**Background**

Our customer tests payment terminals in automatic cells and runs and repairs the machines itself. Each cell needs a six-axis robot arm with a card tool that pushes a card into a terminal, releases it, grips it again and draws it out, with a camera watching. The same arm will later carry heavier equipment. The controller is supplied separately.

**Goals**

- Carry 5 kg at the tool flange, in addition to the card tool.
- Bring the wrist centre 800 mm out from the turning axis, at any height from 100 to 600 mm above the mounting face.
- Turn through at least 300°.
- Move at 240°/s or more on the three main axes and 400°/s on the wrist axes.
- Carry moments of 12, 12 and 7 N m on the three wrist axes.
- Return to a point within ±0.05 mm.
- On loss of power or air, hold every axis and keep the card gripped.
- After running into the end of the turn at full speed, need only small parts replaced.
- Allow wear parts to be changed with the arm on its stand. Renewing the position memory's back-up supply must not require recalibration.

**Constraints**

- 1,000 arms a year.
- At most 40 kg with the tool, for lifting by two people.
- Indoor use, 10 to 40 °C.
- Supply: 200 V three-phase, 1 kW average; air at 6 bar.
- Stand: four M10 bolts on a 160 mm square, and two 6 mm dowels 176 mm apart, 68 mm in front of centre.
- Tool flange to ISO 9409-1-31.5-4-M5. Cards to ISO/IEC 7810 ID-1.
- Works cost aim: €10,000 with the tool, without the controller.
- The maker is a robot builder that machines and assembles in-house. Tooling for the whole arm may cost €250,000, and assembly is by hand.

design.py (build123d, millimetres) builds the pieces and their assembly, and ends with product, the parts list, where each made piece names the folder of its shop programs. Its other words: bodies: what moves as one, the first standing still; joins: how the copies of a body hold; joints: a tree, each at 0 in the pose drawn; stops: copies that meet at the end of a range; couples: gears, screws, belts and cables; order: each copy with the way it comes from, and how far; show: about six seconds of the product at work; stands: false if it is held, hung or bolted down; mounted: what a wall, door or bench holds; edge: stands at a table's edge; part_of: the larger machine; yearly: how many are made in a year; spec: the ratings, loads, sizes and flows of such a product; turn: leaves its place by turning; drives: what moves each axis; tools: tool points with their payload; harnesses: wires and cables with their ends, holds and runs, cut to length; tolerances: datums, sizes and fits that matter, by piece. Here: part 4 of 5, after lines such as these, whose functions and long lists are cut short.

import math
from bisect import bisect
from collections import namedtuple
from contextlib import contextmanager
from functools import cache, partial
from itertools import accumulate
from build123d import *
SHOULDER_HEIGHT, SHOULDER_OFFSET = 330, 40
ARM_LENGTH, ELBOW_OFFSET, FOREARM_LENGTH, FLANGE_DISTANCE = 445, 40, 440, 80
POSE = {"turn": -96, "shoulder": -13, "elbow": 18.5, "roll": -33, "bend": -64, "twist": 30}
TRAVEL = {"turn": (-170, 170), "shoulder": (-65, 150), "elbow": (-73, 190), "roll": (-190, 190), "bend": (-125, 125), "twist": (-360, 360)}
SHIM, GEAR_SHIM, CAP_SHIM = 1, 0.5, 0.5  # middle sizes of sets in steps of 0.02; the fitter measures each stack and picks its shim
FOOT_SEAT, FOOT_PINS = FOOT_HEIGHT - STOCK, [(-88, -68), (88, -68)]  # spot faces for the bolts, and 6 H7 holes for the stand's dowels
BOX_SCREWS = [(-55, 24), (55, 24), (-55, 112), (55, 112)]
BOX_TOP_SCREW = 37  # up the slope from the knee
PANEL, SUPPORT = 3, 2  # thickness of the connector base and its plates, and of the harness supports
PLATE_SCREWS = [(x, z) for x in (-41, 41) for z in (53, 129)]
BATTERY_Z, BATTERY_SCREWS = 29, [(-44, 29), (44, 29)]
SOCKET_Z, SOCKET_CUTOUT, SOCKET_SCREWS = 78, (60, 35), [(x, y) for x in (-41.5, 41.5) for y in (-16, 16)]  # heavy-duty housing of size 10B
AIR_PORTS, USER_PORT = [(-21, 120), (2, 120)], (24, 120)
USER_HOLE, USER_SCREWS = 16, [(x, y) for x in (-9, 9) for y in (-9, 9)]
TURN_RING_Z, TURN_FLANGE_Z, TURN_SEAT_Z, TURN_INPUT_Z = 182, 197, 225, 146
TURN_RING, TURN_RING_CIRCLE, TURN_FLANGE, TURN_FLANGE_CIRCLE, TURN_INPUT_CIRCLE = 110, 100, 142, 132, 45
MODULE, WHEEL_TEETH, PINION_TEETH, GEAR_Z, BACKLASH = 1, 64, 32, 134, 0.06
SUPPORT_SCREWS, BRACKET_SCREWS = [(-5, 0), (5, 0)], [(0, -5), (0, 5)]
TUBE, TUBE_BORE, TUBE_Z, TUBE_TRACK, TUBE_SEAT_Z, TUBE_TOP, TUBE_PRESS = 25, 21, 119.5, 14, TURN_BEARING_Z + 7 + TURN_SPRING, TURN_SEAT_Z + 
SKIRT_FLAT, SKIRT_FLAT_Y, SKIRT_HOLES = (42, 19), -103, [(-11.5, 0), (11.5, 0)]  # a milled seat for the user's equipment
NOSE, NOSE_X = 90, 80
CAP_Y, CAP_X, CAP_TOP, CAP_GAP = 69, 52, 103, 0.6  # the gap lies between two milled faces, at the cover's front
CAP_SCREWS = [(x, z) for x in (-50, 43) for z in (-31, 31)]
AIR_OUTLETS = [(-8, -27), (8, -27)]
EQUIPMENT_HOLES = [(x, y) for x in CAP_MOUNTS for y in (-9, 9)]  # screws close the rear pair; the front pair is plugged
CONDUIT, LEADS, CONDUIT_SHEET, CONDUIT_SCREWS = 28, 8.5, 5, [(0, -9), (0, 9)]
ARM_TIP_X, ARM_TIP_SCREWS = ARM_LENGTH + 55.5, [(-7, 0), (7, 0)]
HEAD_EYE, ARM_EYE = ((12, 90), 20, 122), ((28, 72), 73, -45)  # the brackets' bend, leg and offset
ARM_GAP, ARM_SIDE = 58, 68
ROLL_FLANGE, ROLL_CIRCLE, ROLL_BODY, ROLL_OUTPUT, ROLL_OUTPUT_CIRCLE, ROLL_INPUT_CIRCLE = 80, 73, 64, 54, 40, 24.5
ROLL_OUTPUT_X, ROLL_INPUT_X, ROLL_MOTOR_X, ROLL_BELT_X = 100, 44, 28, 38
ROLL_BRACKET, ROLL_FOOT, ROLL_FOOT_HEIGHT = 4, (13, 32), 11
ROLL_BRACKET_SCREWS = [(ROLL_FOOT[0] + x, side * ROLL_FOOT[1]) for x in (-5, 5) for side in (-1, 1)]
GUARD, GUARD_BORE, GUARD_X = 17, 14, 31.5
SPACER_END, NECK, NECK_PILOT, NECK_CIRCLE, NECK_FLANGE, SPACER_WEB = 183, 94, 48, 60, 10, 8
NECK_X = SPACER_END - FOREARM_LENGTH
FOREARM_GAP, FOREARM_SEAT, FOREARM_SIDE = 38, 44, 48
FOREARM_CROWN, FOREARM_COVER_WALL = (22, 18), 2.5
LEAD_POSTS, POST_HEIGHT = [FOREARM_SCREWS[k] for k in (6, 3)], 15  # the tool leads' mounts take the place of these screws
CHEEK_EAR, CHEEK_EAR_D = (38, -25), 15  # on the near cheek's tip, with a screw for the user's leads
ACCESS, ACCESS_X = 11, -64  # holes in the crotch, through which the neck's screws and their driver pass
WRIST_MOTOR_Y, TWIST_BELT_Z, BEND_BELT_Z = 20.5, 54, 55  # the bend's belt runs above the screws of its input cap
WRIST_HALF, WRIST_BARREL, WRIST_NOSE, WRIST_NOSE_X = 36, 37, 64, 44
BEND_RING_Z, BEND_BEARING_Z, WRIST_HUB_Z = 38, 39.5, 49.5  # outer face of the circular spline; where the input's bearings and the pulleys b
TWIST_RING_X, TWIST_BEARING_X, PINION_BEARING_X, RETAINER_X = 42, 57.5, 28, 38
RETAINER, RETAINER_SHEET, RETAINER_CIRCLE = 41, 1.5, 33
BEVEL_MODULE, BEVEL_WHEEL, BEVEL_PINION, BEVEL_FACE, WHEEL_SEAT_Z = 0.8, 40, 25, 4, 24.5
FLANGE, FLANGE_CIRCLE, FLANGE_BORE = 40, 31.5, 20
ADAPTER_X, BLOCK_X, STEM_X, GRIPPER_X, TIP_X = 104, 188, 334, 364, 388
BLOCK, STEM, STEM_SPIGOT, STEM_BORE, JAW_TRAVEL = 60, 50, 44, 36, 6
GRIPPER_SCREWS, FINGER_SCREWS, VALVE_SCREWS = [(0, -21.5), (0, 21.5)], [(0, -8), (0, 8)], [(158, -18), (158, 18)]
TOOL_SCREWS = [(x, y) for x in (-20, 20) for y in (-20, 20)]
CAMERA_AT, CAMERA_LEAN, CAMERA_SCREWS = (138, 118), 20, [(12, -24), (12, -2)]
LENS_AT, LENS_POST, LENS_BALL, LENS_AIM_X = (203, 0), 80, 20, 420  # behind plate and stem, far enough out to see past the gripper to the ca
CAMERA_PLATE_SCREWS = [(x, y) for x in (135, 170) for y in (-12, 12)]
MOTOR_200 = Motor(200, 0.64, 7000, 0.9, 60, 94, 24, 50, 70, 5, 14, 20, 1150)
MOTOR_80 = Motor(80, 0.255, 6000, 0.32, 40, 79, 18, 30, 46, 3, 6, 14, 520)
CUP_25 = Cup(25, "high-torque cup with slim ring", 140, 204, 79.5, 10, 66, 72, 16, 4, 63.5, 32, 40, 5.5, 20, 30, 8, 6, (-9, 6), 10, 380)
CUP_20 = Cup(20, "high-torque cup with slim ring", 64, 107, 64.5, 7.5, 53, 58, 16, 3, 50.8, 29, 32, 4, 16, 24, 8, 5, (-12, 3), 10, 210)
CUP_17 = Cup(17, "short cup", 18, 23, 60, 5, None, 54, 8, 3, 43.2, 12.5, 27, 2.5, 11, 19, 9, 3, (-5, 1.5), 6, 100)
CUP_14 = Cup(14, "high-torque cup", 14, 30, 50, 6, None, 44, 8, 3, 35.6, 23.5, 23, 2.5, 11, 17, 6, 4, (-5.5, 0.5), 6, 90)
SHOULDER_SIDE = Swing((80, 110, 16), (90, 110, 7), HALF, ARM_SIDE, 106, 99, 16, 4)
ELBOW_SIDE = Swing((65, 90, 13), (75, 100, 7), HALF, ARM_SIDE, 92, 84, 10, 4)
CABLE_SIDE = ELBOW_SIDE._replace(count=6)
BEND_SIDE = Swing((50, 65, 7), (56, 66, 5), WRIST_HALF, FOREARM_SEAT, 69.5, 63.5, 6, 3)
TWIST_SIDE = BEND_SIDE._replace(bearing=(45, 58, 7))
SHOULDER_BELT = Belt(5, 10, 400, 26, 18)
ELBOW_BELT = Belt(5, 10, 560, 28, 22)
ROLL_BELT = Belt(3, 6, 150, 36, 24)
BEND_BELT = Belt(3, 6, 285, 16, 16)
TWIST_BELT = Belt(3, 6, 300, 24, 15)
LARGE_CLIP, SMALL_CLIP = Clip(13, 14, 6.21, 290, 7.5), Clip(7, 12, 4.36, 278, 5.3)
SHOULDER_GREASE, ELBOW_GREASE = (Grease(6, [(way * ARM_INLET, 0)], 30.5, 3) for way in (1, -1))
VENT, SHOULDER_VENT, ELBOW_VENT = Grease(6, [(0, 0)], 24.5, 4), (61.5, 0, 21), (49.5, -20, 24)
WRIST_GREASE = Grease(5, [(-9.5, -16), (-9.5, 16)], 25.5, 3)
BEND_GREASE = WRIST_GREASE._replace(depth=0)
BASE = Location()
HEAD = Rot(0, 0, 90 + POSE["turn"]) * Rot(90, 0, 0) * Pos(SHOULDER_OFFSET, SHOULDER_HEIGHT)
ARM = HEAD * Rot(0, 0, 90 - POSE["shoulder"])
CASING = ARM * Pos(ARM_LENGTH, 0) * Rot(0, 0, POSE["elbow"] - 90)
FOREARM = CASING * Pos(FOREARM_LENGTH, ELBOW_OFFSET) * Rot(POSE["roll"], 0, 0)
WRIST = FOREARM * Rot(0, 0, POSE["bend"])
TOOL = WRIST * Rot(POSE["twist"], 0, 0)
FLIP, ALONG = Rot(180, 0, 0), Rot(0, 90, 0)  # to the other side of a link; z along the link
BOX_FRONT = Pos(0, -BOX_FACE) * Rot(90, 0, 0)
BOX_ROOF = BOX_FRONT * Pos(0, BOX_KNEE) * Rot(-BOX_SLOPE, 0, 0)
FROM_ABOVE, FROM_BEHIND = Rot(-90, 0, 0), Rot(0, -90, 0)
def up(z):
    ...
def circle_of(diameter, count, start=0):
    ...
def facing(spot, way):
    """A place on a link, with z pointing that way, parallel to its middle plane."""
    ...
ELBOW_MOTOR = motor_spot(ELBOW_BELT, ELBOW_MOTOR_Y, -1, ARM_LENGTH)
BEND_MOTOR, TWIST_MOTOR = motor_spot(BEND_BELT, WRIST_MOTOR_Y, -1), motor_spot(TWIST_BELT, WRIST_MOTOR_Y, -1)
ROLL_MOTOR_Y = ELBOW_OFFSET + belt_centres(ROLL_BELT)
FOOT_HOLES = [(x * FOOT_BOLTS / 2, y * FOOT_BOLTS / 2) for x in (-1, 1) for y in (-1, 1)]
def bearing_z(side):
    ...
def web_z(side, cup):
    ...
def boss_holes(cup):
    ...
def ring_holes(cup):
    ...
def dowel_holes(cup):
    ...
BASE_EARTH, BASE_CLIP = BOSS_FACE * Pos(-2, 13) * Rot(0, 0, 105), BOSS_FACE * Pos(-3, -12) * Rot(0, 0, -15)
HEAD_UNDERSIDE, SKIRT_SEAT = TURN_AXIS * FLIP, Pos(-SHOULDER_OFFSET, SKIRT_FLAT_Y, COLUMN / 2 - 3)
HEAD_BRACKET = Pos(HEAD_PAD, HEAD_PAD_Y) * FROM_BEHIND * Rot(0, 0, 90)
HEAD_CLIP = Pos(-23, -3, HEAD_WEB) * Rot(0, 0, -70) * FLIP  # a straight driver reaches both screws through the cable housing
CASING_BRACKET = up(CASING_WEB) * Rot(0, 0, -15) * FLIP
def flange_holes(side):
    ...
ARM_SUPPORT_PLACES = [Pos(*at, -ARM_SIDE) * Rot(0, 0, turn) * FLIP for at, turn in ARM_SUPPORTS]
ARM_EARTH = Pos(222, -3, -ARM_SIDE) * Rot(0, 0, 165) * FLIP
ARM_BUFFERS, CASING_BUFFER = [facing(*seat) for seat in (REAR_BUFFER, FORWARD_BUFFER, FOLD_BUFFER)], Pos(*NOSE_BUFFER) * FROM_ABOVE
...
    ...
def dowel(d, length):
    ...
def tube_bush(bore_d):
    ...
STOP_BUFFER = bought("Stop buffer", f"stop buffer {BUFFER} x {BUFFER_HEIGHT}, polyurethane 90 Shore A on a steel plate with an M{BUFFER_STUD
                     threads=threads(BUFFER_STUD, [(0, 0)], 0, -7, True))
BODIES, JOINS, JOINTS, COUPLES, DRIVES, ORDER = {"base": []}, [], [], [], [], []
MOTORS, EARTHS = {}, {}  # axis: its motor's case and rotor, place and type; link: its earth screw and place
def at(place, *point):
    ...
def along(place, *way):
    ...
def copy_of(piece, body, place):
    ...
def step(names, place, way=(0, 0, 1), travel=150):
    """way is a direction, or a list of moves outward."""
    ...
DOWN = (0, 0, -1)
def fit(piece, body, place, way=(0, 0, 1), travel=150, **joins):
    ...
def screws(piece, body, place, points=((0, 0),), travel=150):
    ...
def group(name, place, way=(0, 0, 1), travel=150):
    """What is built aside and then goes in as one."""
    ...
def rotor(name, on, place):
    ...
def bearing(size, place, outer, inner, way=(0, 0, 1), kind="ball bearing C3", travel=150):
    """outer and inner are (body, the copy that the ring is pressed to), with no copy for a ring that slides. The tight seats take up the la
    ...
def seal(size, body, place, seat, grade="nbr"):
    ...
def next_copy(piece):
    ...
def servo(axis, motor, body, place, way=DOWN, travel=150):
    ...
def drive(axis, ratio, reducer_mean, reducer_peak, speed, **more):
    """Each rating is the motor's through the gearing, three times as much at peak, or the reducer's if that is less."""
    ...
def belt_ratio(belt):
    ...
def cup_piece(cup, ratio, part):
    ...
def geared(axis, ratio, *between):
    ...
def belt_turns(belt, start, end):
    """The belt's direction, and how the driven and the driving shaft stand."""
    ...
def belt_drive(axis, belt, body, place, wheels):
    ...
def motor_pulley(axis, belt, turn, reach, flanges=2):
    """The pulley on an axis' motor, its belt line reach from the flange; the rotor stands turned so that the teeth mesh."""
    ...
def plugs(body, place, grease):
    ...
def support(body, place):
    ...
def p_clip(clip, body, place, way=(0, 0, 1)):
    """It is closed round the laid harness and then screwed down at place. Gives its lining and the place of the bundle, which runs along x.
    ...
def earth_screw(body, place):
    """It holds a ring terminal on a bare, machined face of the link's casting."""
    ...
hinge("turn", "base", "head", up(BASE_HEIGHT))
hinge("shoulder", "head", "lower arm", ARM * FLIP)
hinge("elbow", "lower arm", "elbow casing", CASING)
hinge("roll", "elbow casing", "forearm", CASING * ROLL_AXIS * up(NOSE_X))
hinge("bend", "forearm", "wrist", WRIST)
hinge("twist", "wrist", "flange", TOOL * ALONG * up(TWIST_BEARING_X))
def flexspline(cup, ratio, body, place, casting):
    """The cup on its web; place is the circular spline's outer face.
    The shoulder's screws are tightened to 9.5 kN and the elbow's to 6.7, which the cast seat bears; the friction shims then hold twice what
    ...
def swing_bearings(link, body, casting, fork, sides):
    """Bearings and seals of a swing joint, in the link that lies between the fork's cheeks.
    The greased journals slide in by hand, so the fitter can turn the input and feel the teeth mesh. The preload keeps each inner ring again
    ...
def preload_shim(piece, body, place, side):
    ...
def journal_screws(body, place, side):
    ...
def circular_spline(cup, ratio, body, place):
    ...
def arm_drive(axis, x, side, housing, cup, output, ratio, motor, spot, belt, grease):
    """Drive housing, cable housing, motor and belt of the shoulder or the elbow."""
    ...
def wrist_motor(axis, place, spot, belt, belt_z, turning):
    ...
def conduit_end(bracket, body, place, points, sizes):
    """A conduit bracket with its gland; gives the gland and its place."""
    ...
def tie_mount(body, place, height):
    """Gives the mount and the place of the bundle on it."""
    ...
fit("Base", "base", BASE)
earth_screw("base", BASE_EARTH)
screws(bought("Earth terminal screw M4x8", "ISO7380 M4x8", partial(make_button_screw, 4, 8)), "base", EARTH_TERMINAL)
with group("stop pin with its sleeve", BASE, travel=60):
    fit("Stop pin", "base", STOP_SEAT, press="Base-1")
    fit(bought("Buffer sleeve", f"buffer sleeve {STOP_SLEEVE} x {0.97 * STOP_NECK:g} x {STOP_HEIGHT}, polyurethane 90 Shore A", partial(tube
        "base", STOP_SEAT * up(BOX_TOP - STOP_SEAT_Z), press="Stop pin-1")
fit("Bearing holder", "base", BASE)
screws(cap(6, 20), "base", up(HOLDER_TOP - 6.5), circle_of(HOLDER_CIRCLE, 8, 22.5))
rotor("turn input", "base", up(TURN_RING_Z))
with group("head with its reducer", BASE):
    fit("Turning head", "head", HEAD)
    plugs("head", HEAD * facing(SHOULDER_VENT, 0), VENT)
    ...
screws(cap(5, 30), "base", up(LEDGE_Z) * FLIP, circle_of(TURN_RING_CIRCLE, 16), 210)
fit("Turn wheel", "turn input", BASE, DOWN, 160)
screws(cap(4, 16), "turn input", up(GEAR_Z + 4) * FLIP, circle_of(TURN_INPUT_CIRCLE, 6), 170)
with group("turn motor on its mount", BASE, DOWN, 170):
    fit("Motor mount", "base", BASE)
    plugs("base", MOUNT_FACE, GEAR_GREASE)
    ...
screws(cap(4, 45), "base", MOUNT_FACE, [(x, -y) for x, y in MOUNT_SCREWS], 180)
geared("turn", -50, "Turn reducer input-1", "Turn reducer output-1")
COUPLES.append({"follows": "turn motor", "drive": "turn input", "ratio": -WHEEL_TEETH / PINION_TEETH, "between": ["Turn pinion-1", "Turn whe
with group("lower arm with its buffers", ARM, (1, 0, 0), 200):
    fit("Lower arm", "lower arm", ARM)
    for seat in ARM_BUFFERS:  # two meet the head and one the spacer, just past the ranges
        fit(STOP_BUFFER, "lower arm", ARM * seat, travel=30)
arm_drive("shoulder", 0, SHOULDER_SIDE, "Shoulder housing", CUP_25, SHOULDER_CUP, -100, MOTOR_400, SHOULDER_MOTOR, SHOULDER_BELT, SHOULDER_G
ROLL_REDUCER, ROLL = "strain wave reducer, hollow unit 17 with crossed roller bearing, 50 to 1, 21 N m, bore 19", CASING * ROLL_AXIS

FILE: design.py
with group("elbow casing with the roll drive", ARM, (1, 0, 0), 200):
    fit("Elbow casing", "elbow casing", CASING)
    plugs("elbow casing", CASING * facing(ELBOW_VENT, 0), VENT)
    CASING_TIE = fit("Harness bracket", "elbow casing", CASING * CASING_BRACKET)
    screws(button(3, 8), "elbow casing", CASING * CASING_BRACKET * up(SUPPORT), BRACKET_SCREWS)
    earth_screw("elbow casing", CASING * CASING_EARTH)
    fit(STOP_BUFFER, "elbow casing", CASING * CASING_BUFFER, travel=30)
    ELBOW_CUP = flexspline(CUP_20, 100, "elbow casing", CASING * up(bearing_z(ELBOW_SIDE)), "Elbow casing-1")
    swing_bearings(CASING, "elbow casing", "Elbow casing-1", "lower arm", (ELBOW_SIDE, CABLE_SIDE))
    ROLL_WAY, ROLL_DRIVEN, ROLL_DRIVER = belt_turns(ROLL_BELT, (0, 0), (0, 1))
    with group("roll reducer with its pulley", ROLL):
        step([copy_of(bought("Roll reducer housing", ROLL_REDUCER, make_roll_reducer_housing, "alloy steel", "grey steel", 450), "elbow casing", ROLL),
              copy_of(bought("Roll reducer output", ROLL_REDUCER, make_roll_reducer_output, "alloy steel", "bright steel", 170, threads=threads(3, circle_of(ROLL_OUTPUT_CIRCLE, 12, 15), ROLL_OUTPUT_X, ROLL_OUTPUT_X - 10)),
                      "forearm", ROLL * Rot(0, 0, POSE["roll"])),
              copy_of(bought("Roll reducer input", ROLL_REDUCER, make_roll_reducer_input, "alloy steel", "bright steel", 130, threads=threads(3, circle_of(ROLL_INPUT_CIRCLE, 4), ROLL_INPUT_X, ROLL_INPUT_X + 8)),
                      rotor("roll input", "elbow casing", ROLL * up(NOSE_X)), ROLL * ROLL_DRIVEN)], ROLL)
        bearing((30, 42, 7), ROLL * up(NOSE_X - 28), ("elbow casing", "Roll reducer housing-1"), ("roll input", "Roll reducer input-1"), DOWN)
        fit("Roll pulley", "roll input", ROLL * ROLL_DRIVEN, DOWN)
        screws(button(3, 16), "roll input", ROLL * ROLL_DRIVEN * up(ROLL_PULLEY_X) * FLIP, circle_of(ROLL_INPUT_CIRCLE, 4))
    screws(cap(3, 16), "elbow casing", ROLL * up(NOSE_X + 7), circle_of(ROLL_CIRCLE, 12, 15))
    # The belt hangs on the reducer's pulley first. The motor slides forward into it, and the shims then lift the bracket and tension it.
    belt_drive("roll", ROLL_BELT, "elbow casing", ROLL * ROLL_WAY * up(ROLL_BELT_X), [next_copy(f"Pulley 3M {ROLL_BELT.driver} teeth, hub 11"), "Roll pulley-1"])
    ROLL_MOTOR = CASING * Pos(ROLL_MOTOR_X, ROLL_MOTOR_Y) * ALONG
    with group("roll motor on its bracket", CASING, [(-10.5, 0, 0), (0, 150, 0)]):
        fit("Roll motor bracket", "elbow casing", ROLL_MOTOR * Rot(0, 180, 0))
        servo("roll", MOTOR_80, "elbow casing", ROLL_MOTOR)
        screws(button(3, 8), "elbow casing", ROLL_MOTOR * up(ROLL_BRACKET), circle_of(MOTOR_80.circle, 4, 45))
        motor_pulley("roll", ROLL_BELT, ROLL_DRIVER, ROLL_BELT_X - ROLL_MOTOR_X, flanges=1)
    for side in (1, -1):
        fit("Motor shim", "elbow casing", CASING * CAP_FACE * Pos(ROLL_FOOT[0], side * ROLL_FOOT[1]) * Rot(0, 0, 90 + 90 * side), (0, -1, 0), 40)
    screws(cap(3, 20), "elbow casing", CASING * CAP_FACE * up(SHIM + ROLL_FOOT_HEIGHT), ROLL_BRACKET_SCREWS)
geared("roll", -50, "Roll reducer input-1", "Roll reducer output-1")
arm_drive("elbow", ARM_LENGTH, ELBOW_SIDE, "Elbow housing", CUP_20, ELBOW_CUP, -100, MOTOR_200, ELBOW_MOTOR, ELBOW_BELT, ELBOW_GREASE)
ARM_TIES = [support("lower arm", ARM * place) for place in ARM_SUPPORT_PLACES]
earth_screw("lower arm", ARM * ARM_EARTH)

# ---- Spacer, forearm and wrist
SPACER = ROLL * Rot(0, 0, POSE["roll"])
with group("spacer with its guard tube", SPACER):
    fit("Spacer", "forearm", SPACER)
    fit("Guard tube", "forearm", SPACER, press="Spacer-1")
    for mouth in (up(GUARD_X), up(GUARD_END) * FLIP):
        fit(tube_bush(GUARD_BORE), "forearm", SPACER * mouth, DOWN, press="Guard tube-1")
    fit(dowel(4, 10), "forearm", SPACER * Pos(0, 36, SPACER_END - 5.5), press="Spacer-1")
screws(cap(3, 16), "forearm", SPACER * up(ROLL_OUTPUT_X + SPACER_WEB), circle_of(ROLL_OUTPUT_CIRCLE, 12, 15))
fit("Forearm", "forearm", FOREARM, (1, 0, 0))
screws(cap(6, 20), "forearm", FOREARM * ALONG * up(NECK_X + NECK_FLANGE), circle_of(NECK_CIRCLE, 4, 45), 320)
for spot in circle_of(NECK_CIRCLE, 4, 45):
    fit(bought("Hole plug", f"ribbed blanking plug for an {ACCESS} mm hole", make_hole_plug, "TPE", "black plastic"), "forearm", FOREARM * ACCESS_FACE * Pos(*spot), press="Forearm-1")
earth_screw("forearm", FOREARM * FOREARM_EARTH)
FOREARM_TIE = fit("Harness bracket", "forearm", FOREARM * FOREARM_BRACKET * up(SUPPORT) * FLIP, DOWN)
screws(button(3, 10), "forearm", FOREARM * FOREARM_BRACKET * up(SUPPORT), BRACKET_SCREWS)
NOSE_AXIS, TOOL_AXIS, FAR_CHEEK = WRIST * ALONG, TOOL * ALONG, FOREARM * FLIP
CROSS_SHAFT = FAR_CHEEK * belt_turns(TWIST_BELT, (0, 0), TWIST_MOTOR)[1]
WHEEL_TOOTH = along(WRIST.inverse() * CROSS_SHAFT, 1, 0, 0)
PINION = NOSE_AXIS * Rot(0, 0, math.degrees(math.atan2(WHEEL_TOOTH[1], WHEEL_TOOTH[0])) * BEVEL_WHEEL / BEVEL_PINION + 180 / BEVEL_PINION)


def bevel_gear(name, teeth, mate, hub_end):
    return bought(name, f"straight bevel gear, module {BEVEL_MODULE}, {teeth} teeth, hardened, bore 6 with flat", partial(make_bevel_gear, teeth, mate, 19, hub_end), "alloy steel", "blackened steel")


with group("wrist body with the twist drive", FOREARM, (1, 0, 0)):
    fit("Wrist body", "wrist", WRIST)
    swing_bearings(WRIST, "wrist", "Wrist body-1", "forearm", (BEND_SIDE, TWIST_SIDE))
    with group("pinion shaft", NOSE_AXIS):
        fit("Pinion shaft", rotor("twist input", "wrist", NOSE_AXIS * up(30)), PINION)
        for x in (PINION_BEARING_X + 5, PINION_BEARING_X):
            bearing((17, 26, 5), NOSE_AXIS * up(x), ("wrist", "Wrist body-1"), ("twist input", "Pinion shaft-1"), DOWN)
        fit("Gear shim", "twist input", PINION * up(PINION_BEARING_X - GEAR_SHIM), DOWN)
        fit(bevel_gear("Bevel pinion", BEVEL_PINION, BEVEL_WHEEL, PINION_BEARING_X - GEAR_SHIM), "twist input", PINION, DOWN)
        screws(end_screw(3), "twist input", PINION * up(18) * FLIP)
    fit("Bearing retainer", "wrist", NOSE_AXIS * up(RETAINER_X))
    screws(button(3, 6), "wrist", NOSE_AXIS * up(RETAINER_X + RETAINER_SHEET), circle_of(RETAINER_CIRCLE, 4, 45))
    TWIST_RING = up(TWIST_RING_X) * FLIP
    TWIST_GENERATOR = fit(cup_piece(CUP_17, 50, "wave generator"), "twist input", PINION * TWIST_RING, DOWN)
    screws(end_screw(3), "twist input", PINION * up(TWIST_RING_X + CUP_17.width))
    with group("flange in its bearing", NOSE_AXIS):
        fit("Flange housing", "wrist", NOSE_AXIS)
        bearing((25, 41, 8), NOSE_AXIS * up(TWIST_BEARING_X), ("wrist", "Flange housing-1"), ("flange", "Flange-1"), kind="crossed roller bearing")
        fit("Cap shim", "wrist", NOSE_AXIS * up(TWIST_BEARING_X + 6 - CAP_SHIM))
        fit("Bearing cap", "wrist", NOSE_AXIS)
        seal((40, 46, 4), "wrist", NOSE_AXIS * up(TWIST_BEARING_X + 12), "Bearing cap-1")
        fit("Flange", "flange", TOOL_AXIS)
        fit("Clamp ring", "flange", TOOL_AXIS, DOWN)
        geared("twist", -50, TWIST_GENERATOR, fit(cup_piece(CUP_17, 50, "flexspline"), "flange", TOOL_AXIS * TWIST_RING))
        screws(cap(3, 16), "flange", TOOL_AXIS * TWIST_RING * up(CUP_17.boss_thick - CUP_17.length), boss_holes(CUP_17))
        fit(cup_piece(CUP_17, 50, "circular spline"), "wrist", NOSE_AXIS * TWIST_RING)
    screws(cap(3, 30), "wrist", NOSE_AXIS * up(TWIST_BEARING_X + 9.5), ring_holes(CUP_17))
# The cross shaft runs in the forearm, on the bend axis. Its turn is counted from the wrist, and the twist motor makes up the bend
with group("twist drive housing", FAR_CHEEK):
    fit("Twist housing", "forearm", FAR_CHEEK)
    preload_shim("Wrist shim", "forearm", FAR_CHEEK, TWIST_SIDE)
    plugs("forearm", FAR_CHEEK * up(FOREARM_SEAT + 4), WRIST_GREASE)
    rotor("twist cross shaft", "wrist", FAR_CHEEK * up(WRIST_HALF))
    for z in SMALL_BEARINGS:
        bearing((17, 30, 7), FAR_CHEEK * up(z), ("forearm", "Twist housing-1"), ("twist cross shaft", "Wrist shaft-1"))
    fit(bought("Bore circlip", "bore circlip DIN 472 30 x 1.2, groove 31.4 x 1.3", make_circlip, "spring steel", "blackened steel", 2, flexible=True), "forearm", FAR_CHEEK * up(CIRCLIP_Z + 0.1), snap="Twist housing-1")
    seal((SEAL_TRACK, 30, 4), "forearm", FAR_CHEEK * up(FOREARM_SEAT - 1), "Twist housing-1")
    fit("Wrist shaft", "twist cross shaft", CROSS_SHAFT, DOWN)
    fit("Seal collar", "twist cross shaft", CROSS_SHAFT)
    fit("Gear shim", "twist cross shaft", CROSS_SHAFT * up(WHEEL_SEAT_Z - GEAR_SHIM), DOWN)
    fit(bevel_gear("Bevel wheel", BEVEL_WHEEL, BEVEL_PINION, WHEEL_SEAT_Z - GEAR_SHIM), "twist cross shaft", CROSS_SHAFT, DOWN)
    screws(end_screw(3), "twist cross shaft", FAR_CHEEK * up(18) * FLIP)
journal_screws("forearm", FAR_CHEEK, TWIST_SIDE)
BEND_CUP, BEND_SHAFT = flexspline(CUP_14, 80, "wrist", WRIST * up(BEND_RING_Z), "Wrist body-1"), FOREARM * belt_turns(BEND_BELT, (0, 0), BEND_MOTOR)[1]
fit("Bend housing", "forearm", FOREARM)
circular_spline(CUP_14, 80, "forearm", FOREARM * up(BEND_RING_Z - CUP_14.width) * FLIP)
with group("bend input", FOREARM):
    fit("Bend input cap", "forearm", FOREARM)
    plugs("forearm", FOREARM * up(WRIST_HUB_Z), BEND_GREASE)
    rotor("bend input", "forearm", FOREARM * up(BEND_BEARING_Z + 5))
    for z in (BEND_BEARING_Z, BEND_BEARING_Z + 5):
        bearing((10, 19, 5), FOREARM * up(z), ("forearm", "Bend input cap-1"), ("bend input", "Bend shaft-1"))
    screws(end_screw(3), "forearm", FOREARM * up(WRIST_HUB_Z), BEND_KEEPERS)
    fit("Bend shaft", "bend input", BEND_SHAFT, DOWN)
    geared("bend", -80, fit(cup_piece(CUP_14, 80, "wave generator"), "bend input", BEND_SHAFT * up(BEND_RING_Z), DOWN), BEND_CUP)
    screws(end_screw(3), "bend input", FOREARM * up(BEND_RING_Z + CUP_14.hub[0]) * FLIP)
screws(button(3, 10), "forearm", FOREARM * up(WRIST_HUB_Z), flange_holes(BEND_SIDE))
COUPLES.append({"follows": "twist cross shaft", "drive": "twist input", "ratio": -BEVEL_PINION / BEVEL_WHEEL, "between": ["Bevel wheel-1", "Bevel pinion-1"]})
wrist_motor("bend", FOREARM, BEND_MOTOR, BEND_BELT, BEND_BELT_Z, "bend input")
wrist_motor("twist", FAR_CHEEK, TWIST_MOTOR, TWIST_BELT, TWIST_BELT_Z, "twist cross shaft")
CLIPS = {"base clip": p_clip(LARGE_CLIP, "base", BASE_CLIP), "head clip": p_clip(LARGE_CLIP, "head", HEAD * HEAD_CLIP, [(14, -22, 0), (0, 0, 150)]),
         "casing clip": p_clip(SMALL_CLIP, "elbow casing", CASING * CASING_CLIP, [(0, 16, 0), (0, 0, 150)])}

# At these speeds, one axis at a time, no motor passes its top speed. The wrist's ratings lie over its allowed moments of 12, 12 and 7 N m, and its brakes hold twice those.
drive("turn", 50 * WHEEL_TEETH / PINION_TEETH, 99, 280, 270)
drive("shoulder", 100 * belt_ratio(SHOULDER_BELT), CUP_25.rated, CUP_25.peak, 280)
drive("elbow", 100 * belt_ratio(ELBOW_BELT), CUP_20.rated, CUP_20.peak, 300)
drive("roll", 50 * belt_ratio(ROLL_BELT), 21, 44, 450)
drive("bend", 80 * belt_ratio(BEND_BELT), CUP_14.rated, CUP_14.peak, 450)
drive("twist", 50 * belt_ratio(TWIST_BELT) * BEVEL_PINION / BEVEL_WHEEL, CUP_17.rated, CUP_17.peak, 720, **{"with": "bend"})

# ---- Connector base, battery and covers. The film of liquid gasket under plates and covers isn't drawn
PLATE_FACE = BOX_FRONT * up(2 * PANEL)
SOCKET, BATTERY_BAY = PLATE_FACE * Pos(0, SOCKET_Z), BOX_FRONT * Pos(0, BATTERY_Z, PANEL) * FLIP
USER_SOCKET = bought("User socket", "circular panel socket 10-way with square flange, dust cap and rear header", make_user_socket, "brass", "dark grey plastic", 15)
fit("Connector base", "base", BOX_FRONT * Rot(0, 0, 90))
screws(button(4, 10), "base", BOX_FRONT * up(PANEL), BOX_SCREWS)
screws(button(4, 10), "base", BOX_ROOF * up(PANEL), [(0, BOX_TOP_SCREW)])
with group("connector plate", BOX_FRONT):
    fit("Connector plate", "base", BOX_FRONT * up(PANEL))
    fit(bought("Base socket", "heavy-duty bulkhead connector 10B with locking lever and earthed frame, crimp modules 36-way 400 V 10 A and 36-way 50 V 4 A", make_base_socket, "aluminium", "dark grey paint", 130), "base", SOCKET)
    screws(button(4, 8), "base", SOCKET * up(5.5), SOCKET_SCREWS)
    fit(USER_SOCKET, "base", PLATE_FACE * Pos(*USER_PORT))
    screws(button(3, 6), "base", PLATE_FACE * Pos(*USER_PORT, 2), USER_SCREWS)
    screws(bought("Air fitting", "bulkhead air inlet M5, 6 mm tube outside, nipple for 4 mm tube inside, 10 bar", make_air_fitting, "brass", "#4a4fb0 plastic", 5, threads=threads(5, [(0, 0)], 0, -4, True)), "base", PLATE_FACE, AIR_PORTS)
screws(button(3, 6), "base", PLATE_FACE, PLATE_SCREWS)
fit(USER_SOCKET, "elbow casing", CASING * ELBOW_SOCKET)
screws(button(3, 8), "elbow casing", CASING * ELBOW_SOCKET * up(2), USER_SCREWS)
screws(bought("Air outlet", "bulkhead air outlet M5 with blanking plug, nipple for 4 mm tube inside, 10 bar", make_air_outlet, "brass", "nickel", 3, threads=threads(5, [(0, 0)], 0, -7, True)),
       "elbow casing", CASING * ELBOW_SOCKET * up(-0.5), AIR_OUTLETS)
with group("battery plate", BOX_FRONT):
    fit("Battery plate", "base", BATTERY_BAY * FLIP)
    for x, y in BOARD_HOLES:
        fit(bought("Standoff", "STANDOFF M3x10", partial(tube, 4.2, 3, 0, 10)), "base", BATTERY_BAY * Pos(BOARD_X + x, y, -PANEL), DOWN, press="Battery plate-1")
    fit("Battery board", "base", BATTERY_BAY * Pos(BOARD_X, 0, 10 - PANEL))
    screws(button(3, 6), "base", BATTERY_BAY * Pos(BOARD_X, 0, 11.6 - PANEL), BOARD_HOLES)
    fit(bought("Foam pad", "self-adhesive foam pad 14 x 3", partial(make_pin, 14, 3), "foam", "black foam"), "base", BATTERY_BAY * Pos(PACK_X, 0), glue="Battery plate-1")
    fit(bought("Battery pack", "lithium battery pack 3.6 V 1.2 Ah with leads, for the encoders", make_battery, "PVC", "#5a3a8a plastic", 12), "base", BATTERY_BAY * Pos(PACK_X, 0, PACK_Z))
    fit("Battery holder", "base", BATTERY_BAY * Pos(HOLDER_X, 0) * Rot(0, 0, 180))
    screws(button(3, 4), "base", BATTERY_BAY * Pos(HOLDER_X, 0, 1), BRACKET_SCREWS)
screws(button(3, 6), "base", PLATE_FACE, BATTERY_SCREWS)
for name, cover, body, place, screw in (("Belt cover", ARM_COVER, "lower arm", ARM * up(ARM_SIDE), button(5, 10)), ("Cable cover", CABLE_COVER, "lower arm", ARM * FLIP * up(ARM_SIDE), button(5, 10)),
                                        *(("Forearm cover", FOREARM_COVER, "forearm", side * up(FOREARM_SIDE), button(4, 10)) for side in (FOREARM, FAR_CHEEK))):
    shell = fit(name, body, place)
    screws(screw, body, place * up(cover.wall), [p for p in cover.screws if shell != "Forearm cover-1" or p not in LEAD_POSTS])
screws(cap(5, 8), "forearm", FOREARM * up(FOREARM_SIDE), [CHEEK_EAR])
TIE_MOUNTS = [tie_mount("forearm", FOREARM * Pos(*p, FOREARM_SIDE + FOREARM_COVER_WALL), POST_HEIGHT) for p in LEAD_POSTS]
fit("Casing cover", "elbow casing", CASING, (0, 1, 0))
screws(button(4, 16), "elbow casing", CASING * CAP_FACE * up(8), CAP_SCREWS)
BLANKING_PLUG = bought("Blanking plug M4, thread lock", "ISO4026 M4x4", partial(make_plug, 4))
screws(BLANKING_PLUG, "head", HEAD * SKIRT_SEAT, SKIRT_HOLES)
screws(BLANKING_PLUG, "elbow casing", CASING * FROM_ABOVE * up(CAP_TOP), EQUIPMENT_HOLES[2:])
screws(cap(4, 6), "elbow casing", CASING * FROM_ABOVE * up(CAP_TOP), EQUIPMENT_HOLES[:2])
fit(bought("Cable hood", "heavy-duty connector hood 10B with screened cable gland, 72-way", make_hood, "aluminium", "#6c6c70 paint", 210), "base", SOCKET, snap="Base socket-1")
GLANDS = [conduit_end("Head bracket", "head", HEAD * HEAD_BRACKET, CONDUIT_SCREWS, HEAD_EYE), conduit_end("Arm bracket", "lower arm", ARM * ARM_TIP, ARM_TIP_SCREWS, ARM_EYE)]
# The foot bolts go into the test cell's stand, and are drawn down to its face; the 19 mm in its threads are left out with it
FOOT_BOLT = bought("Foot bolt", "the stand's M10 socket head screw, class 12.9", partial(make_cap_screw, 10, FOOT_SEAT + 2), "steel", "blackened steel",
                   threads=threads(10, [(0, 0)], 0, -FOOT_SEAT - 2, True, 1.5), hosted=True)

for x, y in FOOT_HOLES:
    way = [(0, 0, 45), (x, y, 0)]
    fit(bought("Foot washer", "ISO7089 M10", partial(tube, 20, 10.5, 0, 2)), "base", Pos(x, y, FOOT_SEAT), way)
    fit(FOOT_BOLT, "base", Pos(x, y, FOOT_SEAT + 2), way)

# ---- Card tool
GRIPPER = "pneumatic gripper with one moving jaw, air cylinder bore 12, stroke 6, closed by a 30 N spring, opened by air at 6 bar"
fit(dowel(5, 10), "flange", TOOL_AXIS * Pos(0, FLANGE_CIRCLE / 2, FLANGE_DISTANCE - 5.5), press="Flange-1")
with group("tool block on its adapter", TOOL_AXIS):
    fit("Tool block", "flange", TOOL_AXIS)
    fit("Tool adapter", "flange", TOOL_AXIS, DOWN)
    screws(cap(4, 16), "flange", TOOL_AXIS * up(ADAPTER_X - 6) * FLIP, TOOL_SCREWS)
screws(cap(5, 20), "flange", TOOL_AXIS * up(ADAPTER_X - 11), circle_of(FLANGE_CIRCLE, 4, 45))
HOSE_GROMMET = fit(bought("Hose grommet", f"ribbed grommet for a {HOSE_HOLE_D} mm hole and a 4 mm hose", make_hose_grommet, "TPE", "black plastic"), "flange", TOOL_AXIS * HOSE_HOLE, travel=30, press="Tool block-1")
fit("Tool stem", "flange", TOOL_AXIS)
for side in BLOCK_SIDES:
    screws(button(4, 10), "flange", TOOL_AXIS * side * Pos(BLOCK_X - 9, 0, -3))
GRIPPER_PARTS = step([copy_of(bought(f"Gripper {part}", GRIPPER, maker, "aluminium", "aluminium", grams, threads=threads(3, [(x, y) for _, y in FINGER_SCREWS], GRIPPER_X - STEM_X, GRIPPER_X - STEM_X - 8)), body, TOOL_AXIS * up(STEM_X))
                      for part, maker, grams, x, body in (("body", make_gripper_body, 130, -FINGER_SPOT, "flange"), ("jaw", make_gripper_jaw, 20, FINGER_SPOT, "jaw"))], TOOL_AXIS)
screws(cap(3, 20), "flange", TOOL_AXIS * up(STEM_X + 12), GRIPPER_SCREWS)
for x, body in ((-FINGER_SPOT, "flange"), (FINGER_SPOT, "jaw")):
    fit("Finger", body, TOOL_AXIS * Pos(x, 0, GRIPPER_X) * Rot(0, 0, 180 * (x > 0)))
    screws(cap(3, 16), body, TOOL_AXIS * Pos(x, 0, GRIPPER_X + 10), FINGER_SCREWS)
JOINTS.append({"name": "grip", "type": "slide", "on": "flange", "moves": "jaw", "at": at(TOOL_AXIS, 0, 0, GRIPPER_X - 11), "axis": along(TOOL_AXIS, -1, 0, 0), "range": [0, JAW_TRAVEL]})
DRIVES.append({"joint": "grip", "by": GRIPPER_PARTS, "rated": 30, "peak": 35, "speed": 100})
CAMERA_SIDE, VALVE_SIDE = TOOL * up(-BLOCK / 2 - 3), TOOL * up(BLOCK / 2)
LENS_SEAT = CAMERA_SIDE * Pos(*LENS_AT) * FLIP
with group("camera plate with the lens head", CAMERA_SIDE, DOWN):
    fit("Camera plate", "flange", CAMERA_SIDE)
    fit("Lens post", "flange", LENS_SEAT)
    screws(button(5, 10), "flange", CAMERA_SIDE * up(3), [LENS_AT])
    fit(bought("Lens head", "the camera's remote head with lens, in a lockable ball mount with M5 stud, thread lock", make_lens_head, "aluminium", "#55555c paint", 45, threads=threads(5, [(0, 0)], 0, -8, True)), "flange", LENS_SEAT * up(LENS_POST))
screws(button(4, 8), "flange", CAMERA_SIDE * FLIP, CAMERA_PLATE_SCREWS)
fit(bought("Camera", "machine vision camera for a remote head, Ethernet with PoE on M8, 48 V 3 W", make_camera, "aluminium", "#55555c paint", 150, threads=threads(4, CAMERA_SCREWS, 0, -7)), "flange", CAMERA_SIDE * CAMERA, DOWN)
screws(button(4, 8), "flange", CAMERA_SIDE * CAMERA * up(3), CAMERA_SCREWS)
fit(bought("Air valve", "in-line pneumatic solenoid valve 3/2 on a foot, closed at rest, vents through its coil, 4 mm tube, 7 bar, 24 V DC 1 W, M5 socket", make_valve, "aluminium", "black plastic", 90), "flange", VALVE_SIDE)
screws(cap(4, 16), "flange", VALVE_SIDE * up(9), VALVE_SCREWS)
TIE_MOUNTS.append(tie_mount("flange", TOOL_AXIS * BLOCK_MOUNT, 5))


# ======== Wiring ========
# All rails come from the controller's cabinet, whose stop circuit cuts the drives and drops the brakes, through the robot cable and the base socket:
#   200 V three-phase, one servo amplifier an axis: 2.8 A (peak 8.5) for turn and shoulder, 1.6 A (5.8) for the elbow, 0.9 A (2.7) for each wrist axis
#   24 V, 0.3 A for each brake; 5 V, 0.15 A and a screened, twisted serial pair for each encoder
# The battery board's 3.6 V keeps the encoders' count. Ten user wires end on the elbow. Two user air lines end there too, blanked.
# An AWG18 protective conductor runs from the socket to an earth screw in each of base, head, lower arm, casing and forearm; each motor has its own as well.
# The tool has its own camera cable (Ethernet with 48 V), valve cable (24 V) and air hose (6 bar): the coil opens the jaw, and the gripper's spring keeps the card when power or air fails.

HARNESSES = []
X, Y, Z = (1, 0, 0), (0, 1, 0), (0, 0, 1)


def end_on(copy, by, place, point=(0, 0, 0), out=Z, row=X, **more):
    return {"on": copy, "by": by, "at": at(place, *point), "out": along(place, *out), "row": along(place, *row), **more}


def inline(by, place, out, mate):
    return {"by": by, "mates": mate, "body": "elbow casing", "at": at(place), "out": along(place, *out), "row": along(place, *Z), "fitted_in_place": True}


def hold(place, point, way, **more):
    return {"at": at(place, *point), "along": along(place, *way), **more}


def led(place, *points):
    return [at(place, *p) for p in points]


def sleeved(*via):
    """A run in a braided sleeve, which leaves it free to twist."""
    return {"via": list(via), "cover": "braid"}


def contacts(place, columns, rows, pitch):
    return {str(k + 1): at(place, (k % columns - (columns - 1) / 2) * pitch, (k // columns - (rows - 1) / 2) * pitch, 0) for k in range(columns * rows)}


# ---- Internal harness
USER_ENDS = PLATE_FACE * Pos(*USER_PORT, -12), CASING * ELBOW_SOCKET * up(-12)
ENDS = {"power": end_on("Base socket-1", "ferrule", SOCKET, (-9, 0, -6), DOWN, pins=contacts(SOCKET * Pos(-9, 0, -6), 6, 6, 4.5)),
        "signal": end_on("Base socket-1", "ferrule", SOCKET, (14, 0, -6), DOWN, pins=contacts(SOCKET * Pos(14, 0, -6), 4, 9, 3)),
        "user in": end_on("User socket-1", "JST PHD 2x5", USER_ENDS[0], out=DOWN),
        "user out": end_on("User socket-2", "JST PHD 2x5", USER_ENDS[1], out=DOWN),
        "board": {"board": "Battery board-1", "ref": "J3"},
        "earth": end_on("Base socket-1", "ferrule", SOCKET, (25, 0, -6), DOWN),
        **{f"{link} earth": end_on(screw, "ring M4", place, out=X, row=Z) for link, (screw, place) in EARTHS.items()},  # with barrels of 2.5 mm2, which take two wires
        "plus": hold(BASE, (58, -5, 60), Z, by="splice"), "minus": hold(BASE, (58, 10, 60), Z, by="splice")}
WIRES = [["BAT", "board.1", "plus.1", "AWG26 PTFE orange", 0.01], ["GND", "board.2", "minus.1", "AWG26 PTFE grey", 0.01]]
PE_CHAIN, PE_WIRE = ["earth", "base earth", "head earth", "lower arm earth", "elbow casing earth"], "AWG18 PTFE flex green-yellow"
WIRES += [["PE", f"{a}.1", f"{b}.1", PE_WIRE, 0] for a, b in zip(PE_CHAIN, PE_CHAIN[1:])] + [["PE", "elbow casing earth.1", "wrist power.13", PE_WIRE, 0]]
WIRES += [[f"USER{k}", f"user in.{k}", f"user out.{k}", "AWG28 PTFE flex violet", 0.5] for k in range(1, 11)]
# The wrist harness parts at two plug pairs under the casing's cover, so the roll belt comes off over its tail. Their housings go on after threading.
WRIST_ENDS, WRIST_WIRES, PAIRS, WRIST_PAIRS = {"forearm earth": ENDS.pop("forearm earth")}, [["PE", "power.13", "forearm earth.1", PE_WIRE, 0]], [], []
for name, plug, spot in (("power", "Micro-Fit 2x7", (-64, 4, 23)), ("signal", "DF11 2x7", (-65, 8, -32))):
    pair = partial(inline, plug, CASING * Pos(*spot))
    ENDS[f"wrist {name}"], WRIST_ENDS[name] = pair((0, -1, 0), f"Wrist harness.{name}"), pair(Y, f"Internal harness.wrist {name}")


def axis_leads(axis, wires, pairs, power, signal, battery):
    """An axis' wires in one harness. power and signal are two (end, pins before its own), and battery gives the pins that feed the encoder's counter."""
    gauge, amps = {400: (22, 2.8), 200: (22, 1.6), 80: (26, 0.9)}[MOTORS[axis][2].watts]
    pins = lambda ends, pin: [f"{end}.{before + pin}" for end, before in ends]
    for pin, (net, colour, load) in enumerate((("U", "red", amps), ("V", "white", amps), ("W", "blue", amps), ("PE", "green-yellow", 0), ("BRAKE+", "yellow", 0.3), ("BRAKE-", "brown", 0.3)), 1):
        wires.append([f"{axis} {net}", *pins(power, pin), f"AWG{gauge if pin < 5 else 26} PTFE flex {colour}", load])
    for pin, net, colour in ((1, "5V", "red"), (2, "0V", "black")):
        wires.append([f"{axis} {net}", *pins(signal, pin), f"AWG28 PTFE flex {colour}", 0.15])
    pairs.append({"kind": "2x0.08 screened twisted pair robot cable", "d": 2.3, "from": signal[0][0], "to": signal[1][0],
                  "cores": [[f"{axis} {net}", *(str(before + pin) for _, before in signal), colour, load] for pin, net, colour, load in ((3, "DATA+", "blue", 0.02), (4, "DATA-", "white", 0.02), (5, "SCREEN", "bare", 0))]})
    for (pin, net, colour), feed in zip(((6, "BAT", "orange"), (7, "GND", "grey")), battery):
        wires.append([net, feed, pins(signal, pin)[1], f"AWG28 PTFE flex {colour}", 0.01])


for index, axis in enumerate(TRAVEL):
    ((case, _), place, motor), k = MOTORS[axis], index - 4
    for kind, plug, spot in zip(("motor", "encoder"), ("Micro-Fit 2x3", "JST GH 7"), socket_spots(motor)):
        (ENDS if k < 0 else WRIST_ENDS)[f"{axis} {kind}"] = end_on(case, plug, place, spot, X, Y, keyed=f"marker sleeve {axis}")
    power, signal = (f"{axis} motor", 0), (f"{axis} encoder", 0)
    if k >= 0:
        axis_leads(axis, WRIST_WIRES, WRIST_PAIRS, [("power", 6 * k), power], [("signal", 7 * k), signal], [f"signal.{7 * k + pin}" for pin in (6, 7)])
        power, signal = ("wrist power", 6 * k), ("wrist signal", 7 * k)
    axis_leads(axis, WIRES, PAIRS, [("power", 6 * index), power], [("signal", 6 * index), signal], ["plus.1", "minus.1"])

# Turn and roll twist loose wires in a braid between two rubber-lined clips, or a clip and a tie, over a long stretch on the axis
CLIPPED = {name: hold(place, (0, 0, 0), X, by=lining, after=lining) for name, (lining, place) in CLIPS.items()}
ON_SUPPORT = (SUPPORT_TIE, 0, SUPPORT + 7.5)
HOLDS = {"socket fork": hold(BASE, (46, -82, 72), (0.3, 1, -0.3)), "turn fork": hold(BASE, (56, -42, 50), (0, 1, -0.7)),
         "base clip": CLIPPED["base clip"], "head clip": CLIPPED["head clip"],
         "lower tie": hold(ARM * ARM_SUPPORT_PLACES[0], ON_SUPPORT, X, tie=ARM_TIES[0]),
         "arm fork": hold(ARM, (188, 30, -72), X),
         "upper tie": hold(ARM * ARM_SUPPORT_PLACES[1], ON_SUPPORT, (-1, 0, 0), tie=ARM_TIES[1]),
         "casing tie": hold(CASING * CASING_BRACKET, (8, 0, BRACKET_TIE), DOWN, tie=CASING_TIE),
         "air fork": hold(CASING, (-22, 0, -14), (-1, 0, 0.1)),
         "casing fork": hold(CASING, (-48, -14, -6), (-1, -1, 0.3)), "roll fork": hold(CASING, (-59, 36, -16), Y)}
RUNS = [["power", 75, "socket fork"], ["signal", 55, "socket fork"], ["user in", 70, "socket fork"], ["board", 90, "socket fork"],
        ["socket fork", 50, "turn fork"], ["turn fork", 55, "turn motor"], ["turn fork", 55, "turn encoder"], ["turn fork", 45, "plus"], ["turn fork", 65, "minus"],
        ["earth", 50, "socket fork"], ["turn fork", 55, "base earth"], ["head clip", 55, "head earth"],
        ["arm fork", 45, "lower arm earth"],
        ["turn fork", 80, "base clip"],
        sleeved("base clip", 470, *led(BASE, (42, 54, 16), (12, 50, 16), (0, 18, 26), (0, 1, 62), (0, 0, TUBE_Z), (0, 0, 246)), *led(HEAD, (-46, -45, -14), (-52, -14, -20)), "head clip"),
        sleeved("head clip", 230, *led(HEAD, (-4, 14, -34), (2, 2, -58)), *led(ARM, (25, 8, -83), (70, 22, -83)), "lower tie"),
        ["lower tie", 43, "arm fork", 43, "upper tie"],
        ["arm fork", 55, "shoulder motor"], ["arm fork", 65, "shoulder encoder"], ["arm fork", 70, "elbow motor"], ["arm fork", 75, "elbow encoder"],
        sleeved("upper tie", 250, *led(ARM, (308, 28, -82), (415, 8, -85), (ARM_LENGTH, -8, -66)), "casing tie"),
        ["casing tie", 50, "air fork", 32, "casing fork"],
        ["casing fork", 58, *led(CASING, (-58, -26, 8)), "wrist power"], ["casing fork", 68, *led(CASING, (-62, -25, -10), (-69, -18, -25)), "wrist signal"],
        ["air fork", 60, *led(CASING, (-52, 18, -16)), "roll fork"],
        ["roll fork", 32, "user out"], ["roll fork", 42, "roll motor"], ["roll fork", 73, *led(CASING, (-50, 48, -21), (-36, 58, -23), (-35, 71, -23)), "roll encoder"], ["roll fork", 88, *led(CASING, (-58, 58, 14), (-44, 70, 21)), "elbow casing earth"]]
for k, (inlet, outlet) in enumerate(zip(AIR_PORTS, AIR_OUTLETS), 1):
    ENDS[f"air {k} in"] = end_on(f"Air fitting-{k}", "fitting", PLATE_FACE, (*inlet, -4), DOWN)
    ENDS[f"air {k} out"] = end_on(f"Air outlet-{k}", "fitting", CASING * ELBOW_SOCKET, (*outlet, -7.5), DOWN)
    RUNS += [[f"air {k} in", 125 - 20 * k, "socket fork"], ["air fork", 60 + 6 * k, f"air {k} out"]]
HARNESSES.append({"name": "Internal harness", "after": "Twist belt-1", "ends": ENDS, "holds": HOLDS, "runs": RUNS, "wires": WIRES,
                  "cables": PAIRS + [{"kind": "PU hose 4x2.5", "d": 4, "from": f"air {k} in", "to": f"air {k} out"} for k in (1, 2)]})
HARNESSES.append({"name": "Wrist harness", "after": "Twist belt-1", "ends": WRIST_ENDS, "wires": WRIST_WIRES, "cables": WRIST_PAIRS,
                  "holds": {"casing clip": CLIPPED["casing clip"], "forearm tie": hold(FOREARM * FOREARM_BRACKET, (18.8, 0, -BRACKET_TIE - 3), Y, tie=FOREARM_TIE),
                            "wrist fork": hold(FOREARM, (-168, -9, -3), (1, 0.2, 0.4))},
                  "runs": [["power", 52, "casing clip"], ["signal", 55, "casing clip"],
                           sleeved("casing clip", 300, *led(CASING, (0, 44, -2), (32, 40, 0), (110, 40, 0)), "forearm tie"),
                           ["forearm tie", 21, "wrist fork"], ["wrist fork", 78, "forearm earth"],
                           ["wrist fork", 60, "bend motor"], ["wrist fork", 60, "bend encoder"], ["wrist fork", 60, "twist motor"], ["wrist fork", 55, "twist encoder"]]})
HARNESSES.append({"name": "Battery lead", "after": "Battery holder-1",
                  "ends": {"pack": end_on("Battery pack-1", "lead", BATTERY_BAY, (-14, -8, 10), (0, -1, 0)), "board": {"board": "Battery board-1", "ref": "J1"}},
                  "runs": [["pack", 60, *led(BATTERY_BAY, (-6, -15, 20), (6, -2, 28)), "board"]],
                  "wires": [["PACK", "pack.1", "board.1", "AWG26 red", 0.01], ["GND", "pack.2", "board.2", "AWG26 black", 0.01]]})

# ---- Cables outside
HARNESSES.append({"name": "Robot cable",
                  "ends": {"hood": end_on("Base socket-1", "heavy-duty", SOCKET * HOOD_EXIT, drawn="Cable hood-1"), "controller": {"by": "open", "at": [70, -185, 11], "out": [1, -0.1, 0]}},
                  "runs": [["hood", 540, *led(BASE, (35, -255, -12), (81, -275, -62), (146, -275, -86), (200, -255, -60), (204, -225, -12), (150, -198, 12)), "controller"]],
                  "cables": [{"kind": "robot cable, power cores and encoder pairs each under a braid", "d": 20, "from": "hood", "to": "controller", "amps": 2.8}]})
HARNESSES.append({"name": "Air supply",
                  "ends": {"inlet": end_on("Air fitting-1", "fitting", PLATE_FACE, (*AIR_PORTS[0], 18)), "supply": {"by": "open", "at": [-205, -165, 44], "out": [1, 0, 0.2]}},
                  "runs": [["inlet", 230, *led(BASE, (-40, -178, 110), (-90, -180, 86), (-155, -170, 56)), "supply"]],
                  "cables": [{"kind": "black PU hose 6x4", "d": 6, "from": "inlet", "to": "supply"}]})
# The camera's and the coil's plugs are wired in the field, after the leads have passed the glands.
HARNESSES.append({"name": "Tool leads",
                  "ends": {"cell": {"by": "open", "at": [36, -165, 6], "out": [-1, -0.1, 0]},
                           "camera": end_on("Camera-1", "M8 4", CAMERA_SIDE * CAMERA, (-23, -20, -22), (-1, 0, 0), Y, fitted_in_place=True),
                           "air": end_on("Air valve-1", "fitting", VALVE_SIDE, (90, 11, 17), Y), "coil": end_on("Air valve-1", "M5 3", VALVE_SIDE, (104, 11, 17), Y, fitted_in_place=True)},
                  "holds": {"head gland": hold(GLANDS[0][1], (0, 0, 20), Z, by=GLANDS[0][0]), "arm gland": hold(GLANDS[1][1], (0, 0, 20), DOWN, by=GLANDS[1][0]),
                            **{f"mount {k}": hold(place, (0, 0, 0), X, tie=mount) for k, (mount, place) in enumerate(TIE_MOUNTS, 1)}},
                  "runs": [["cell", 860, *led(BASE, (-50, -180, 7), (-95, -205, -2), (-135, -220, -45), (-165, -220, -98), (-190, -205, -10), (-180, -130, 67), (-138, 20, 150)), "head gland"],
                           {"via": ["head gland", 1000, *led(HEAD, *((x, y, -118) for x, y in ((-142, 30), (-163, 80), (-224, 112), (-334, 144), (-416, 196), (-436, 297), (-407, 388), (-357, 436), (-272, 495)))), "arm gland"], "cover": "conduit 21"},
                           sleeved("arm gland", 660, *led(CASING, (15, 145, -130), (45, 150, -200), (100, 150, -245), (160, 145, -205), (175, 135, -90), (200, 120, 10)), "mount 1"),
                           sleeved("mount 1", 101, "mount 2"),
                           sleeved("mount 2", 620, *led(TOOL, (-42, 45, 65), (-15, 190, 55), (40, 248, 65), (77, 175, 58), (92, 56, 25)), "mount 3"),
                           ["mount 3", 145, *led(TOOL, (95, 48, -22), (55, 60, -40)), "camera"], ["mount 3", 140, *led(TOOL, (110, 55, -14), (90, 65, 20)), "air"],
                           ["mount 3", 115, *led(TOOL, (118, 50, -14), (106, 68, 20)), "coil"]],
                  "cables": [{"kind": "4x0.08 screened twisted pair robot cable", "d": 3.8, "from": "cell", "to": "camera", "amps": 0.2}, {"kind": "2x0.14 robot cable", "d": 2.5, "from": "cell", "to": "coil", "amps": 0.05},
                             {"kind": "black PU hose 4x2.5", "d": 4, "from": "cell", "to": "air"}]})
HARNESSES.append({"name": "Lens lead",
                  "ends": {"camera": end_on("Camera-1", "M8 4", CAMERA_SIDE * CAMERA, (0, -36, -22), (0, -1, 0)), "head": end_on("Lens head-1", "lead", LENS_SEAT * up(LENS_POST) * LENS, (0, 0, -18), DOWN)},
                  "runs": [["camera", 160, *led(TOOL, (160, 20, -70), (150, 0, -120)), "head"]],
                  "cables": [{"kind": "4x0.08 screened twisted pair robot cable", "d": 3, "from": "camera", "to": "head", "amps": 0.2}]})
HARNESSES.append({"name": "Gripper hose", "after": "Tool stem-1",
                  "ends": {"valve": end_on("Air valve-1", "fitting", VALVE_SIDE, (81, -8, 17), (0, -1, 0), after="Air valve-1"), "gripper": end_on("Gripper body-1", "fitting", TOOL_AXIS, (0, 0, STEM_X), DOWN)},
                  "holds": {"grommet": hold(TOOL_AXIS * HOSE_HOLE, (0, 0, 0), DOWN, by=HOSE_GROMMET)},
                  "runs": [["valve", 175, *led(TOOL, (80, -45, 45), (100, -75, 32), (140, -70, 10)), "grommet", 228, *led(TOOL, (172, 5, 0), (205, 10, 10), (235, -10, 8), (265, -6, -12), (298, 10, -4)), "gripper"]],
                  "cables": [{"kind": "black PU hose 4x2.5", "d": 4, "from": "valve", "to": "gripper"}]})


def dowel_seats(side, cup):
    """Reamed to the low side, so that the dowels stay in the web."""
    return [{"at": [round(x, 3), round(y, 3), web_z(side, cup) - 4], "size": [-0.012, 0]} for x, y in dowel_holes(cup)]


# ---- Close tolerances
TOLERANCES = {"Turning head": {"features": [*dowel_seats(SHOULDER_SIDE, CUP_25), {"at": [-SHOULDER_OFFSET, TURN_SEAT_Z - 10 - SHOULDER_HEIGHT, 0], "d": TURN_FLANGE, "size": "H7"}]},
              "Elbow casing": {"features": dowel_seats(ELBOW_SIDE, CUP_20)}}


def copies(piece):
    shape = MAKERS[piece]()
    return [place * shape for place in PLACES[piece]]


if __name__ == "__main__":
    assembly = Compound(children=[
        *copies("Base"),  # Base
        *copies("Earth screw M4x8, nylon patch"),  # Earth screw M4x8, nylon patch
        *copies("Earth terminal screw M4x8"),  # Earth terminal screw M4x8
        *copies("Stop pin"),  # Stop pin
        *copies("Buffer sleeve"),  # Buffer sleeve
        *copies("Bearing holder"),  # Bearing holder
        *copies("Cap screw M6x20, thread lock"),  # Cap screw M6x20, thread lock
        *copies("Turning head"),  # Turning head
        *copies("Grease plug M6, thread lock"),  # Grease plug M6, thread lock
        *copies("Hardened dowel 4x16"),  # Hardened dowel 4x16
        *copies("Friction shim 25"),  # Friction shim 25
        *copies("Reducer 25 by 100 flexspline"),  # Reducer 25 by 100 flexspline
        *copies("Cap screw M6x16 12.9, thread lock"),  # Cap screw M6x16 12.9, thread lock
        *copies("Bearing 80x110x16 outer ring"),  # Bearing 80x110x16 outer ring
        *copies("Bearing 80x110x16 inner ring"),  # Bearing 80x110x16 inner ring
        *copies("Shaft seal 90x110x7"),  # Shaft seal 90x110x7
        *copies("Bearing 65x90x13 outer ring"),  # Bearing 65x90x13 outer ring
        *copies("Bearing 65x90x13 inner ring"),  # Bearing 65x90x13 inner ring
        *copies("Shaft seal 75x100x7"),  # Shaft seal 75x100x7
        *copies("Cable tube"),  # Cable tube
        *copies("Tube bush 21"),  # Tube bush 21
        *copies("Wave spring"),  # Wave spring
        *copies("Turn reducer output"),  # Turn reducer output
        *copies("Turn reducer ring"),  # Turn reducer ring
        *copies("Turn reducer input"),  # Turn reducer input
        *copies("Bearing 55x72x9 outer ring"),  # Bearing 55x72x9 outer ring
        *copies("Bearing 55x72x9 inner ring"),  # Bearing 55x72x9 inner ring
        *copies("Bearing 50x65x7 outer ring"),  # Bearing 50x65x7 outer ring
        *copies("Bearing 50x65x7 inner ring"),  # Bearing 50x65x7 inner ring
        *copies("Cap screw M5x40, thread lock"),  # Cap screw M5x40, thread lock
        *copies("V-ring seal"),  # V-ring seal
        *copies("Cap screw M5x30, thread lock"),  # Cap screw M5x30, thread lock
        *copies("Turn wheel"),  # Turn wheel
        *copies("Cap screw M4x16, thread lock"),  # Cap screw M4x16, thread lock
        *copies("Motor mount"),  # Motor mount
        *copies("Shaft seal 25x35x6"),  # Shaft seal 25x35x6
        *copies("Servo motor 400 W"),  # Servo motor 400 W
        *copies("Servo rotor 400 W"),  # Servo rotor 400 W
        *copies("Cap screw M5x12 12.9, thread lock"),  # Cap screw M5x12 12.9, thread lock
        *copies("Turn pinion"),  # Turn pinion
        *copies("End screw M5, thread lock"),  # End screw M5, thread lock
        *copies("Gear cover"),  # Gear cover
        *copies("Cap screw M4x45, thread lock"),  # Cap screw M4x45, thread lock
        *copies("Lower arm"),  # Lower arm
        *copies("Stop buffer"),  # Stop buffer
        *copies("Shoulder housing"),  # Shoulder housing
        *copies("Bearing 10x26x8 outer ring"),  # Bearing 10x26x8 outer ring
        *copies("Bearing 10x26x8 inner ring"),  # Bearing 10x26x8 inner ring
        *copies("Collar"),  # Collar
        *copies("End screw M3, thread lock"),  # End screw M3, thread lock
        *copies("Input shaft"),  # Input shaft
        *copies("Parallel key"),  # Parallel key
        *copies("Reducer 25 by 100 wave generator"),  # Reducer 25 by 100 wave generator
        *copies("End screw M4, thread lock"),  # End screw M4, thread lock
        *copies("Reducer 25 by 100 circular spline"),  # Reducer 25 by 100 circular spline
        *copies("Cap screw M4x20, thread lock"),  # Cap screw M4x20, thread lock
        *copies("Cap screw M4x12 12.9, thread lock"),  # Cap screw M4x12 12.9, thread lock
        *copies("Cable housing"),  # Cable housing
        *copies("Arm shim"),  # Arm shim
        *copies("Arm motor plate"),  # Arm motor plate
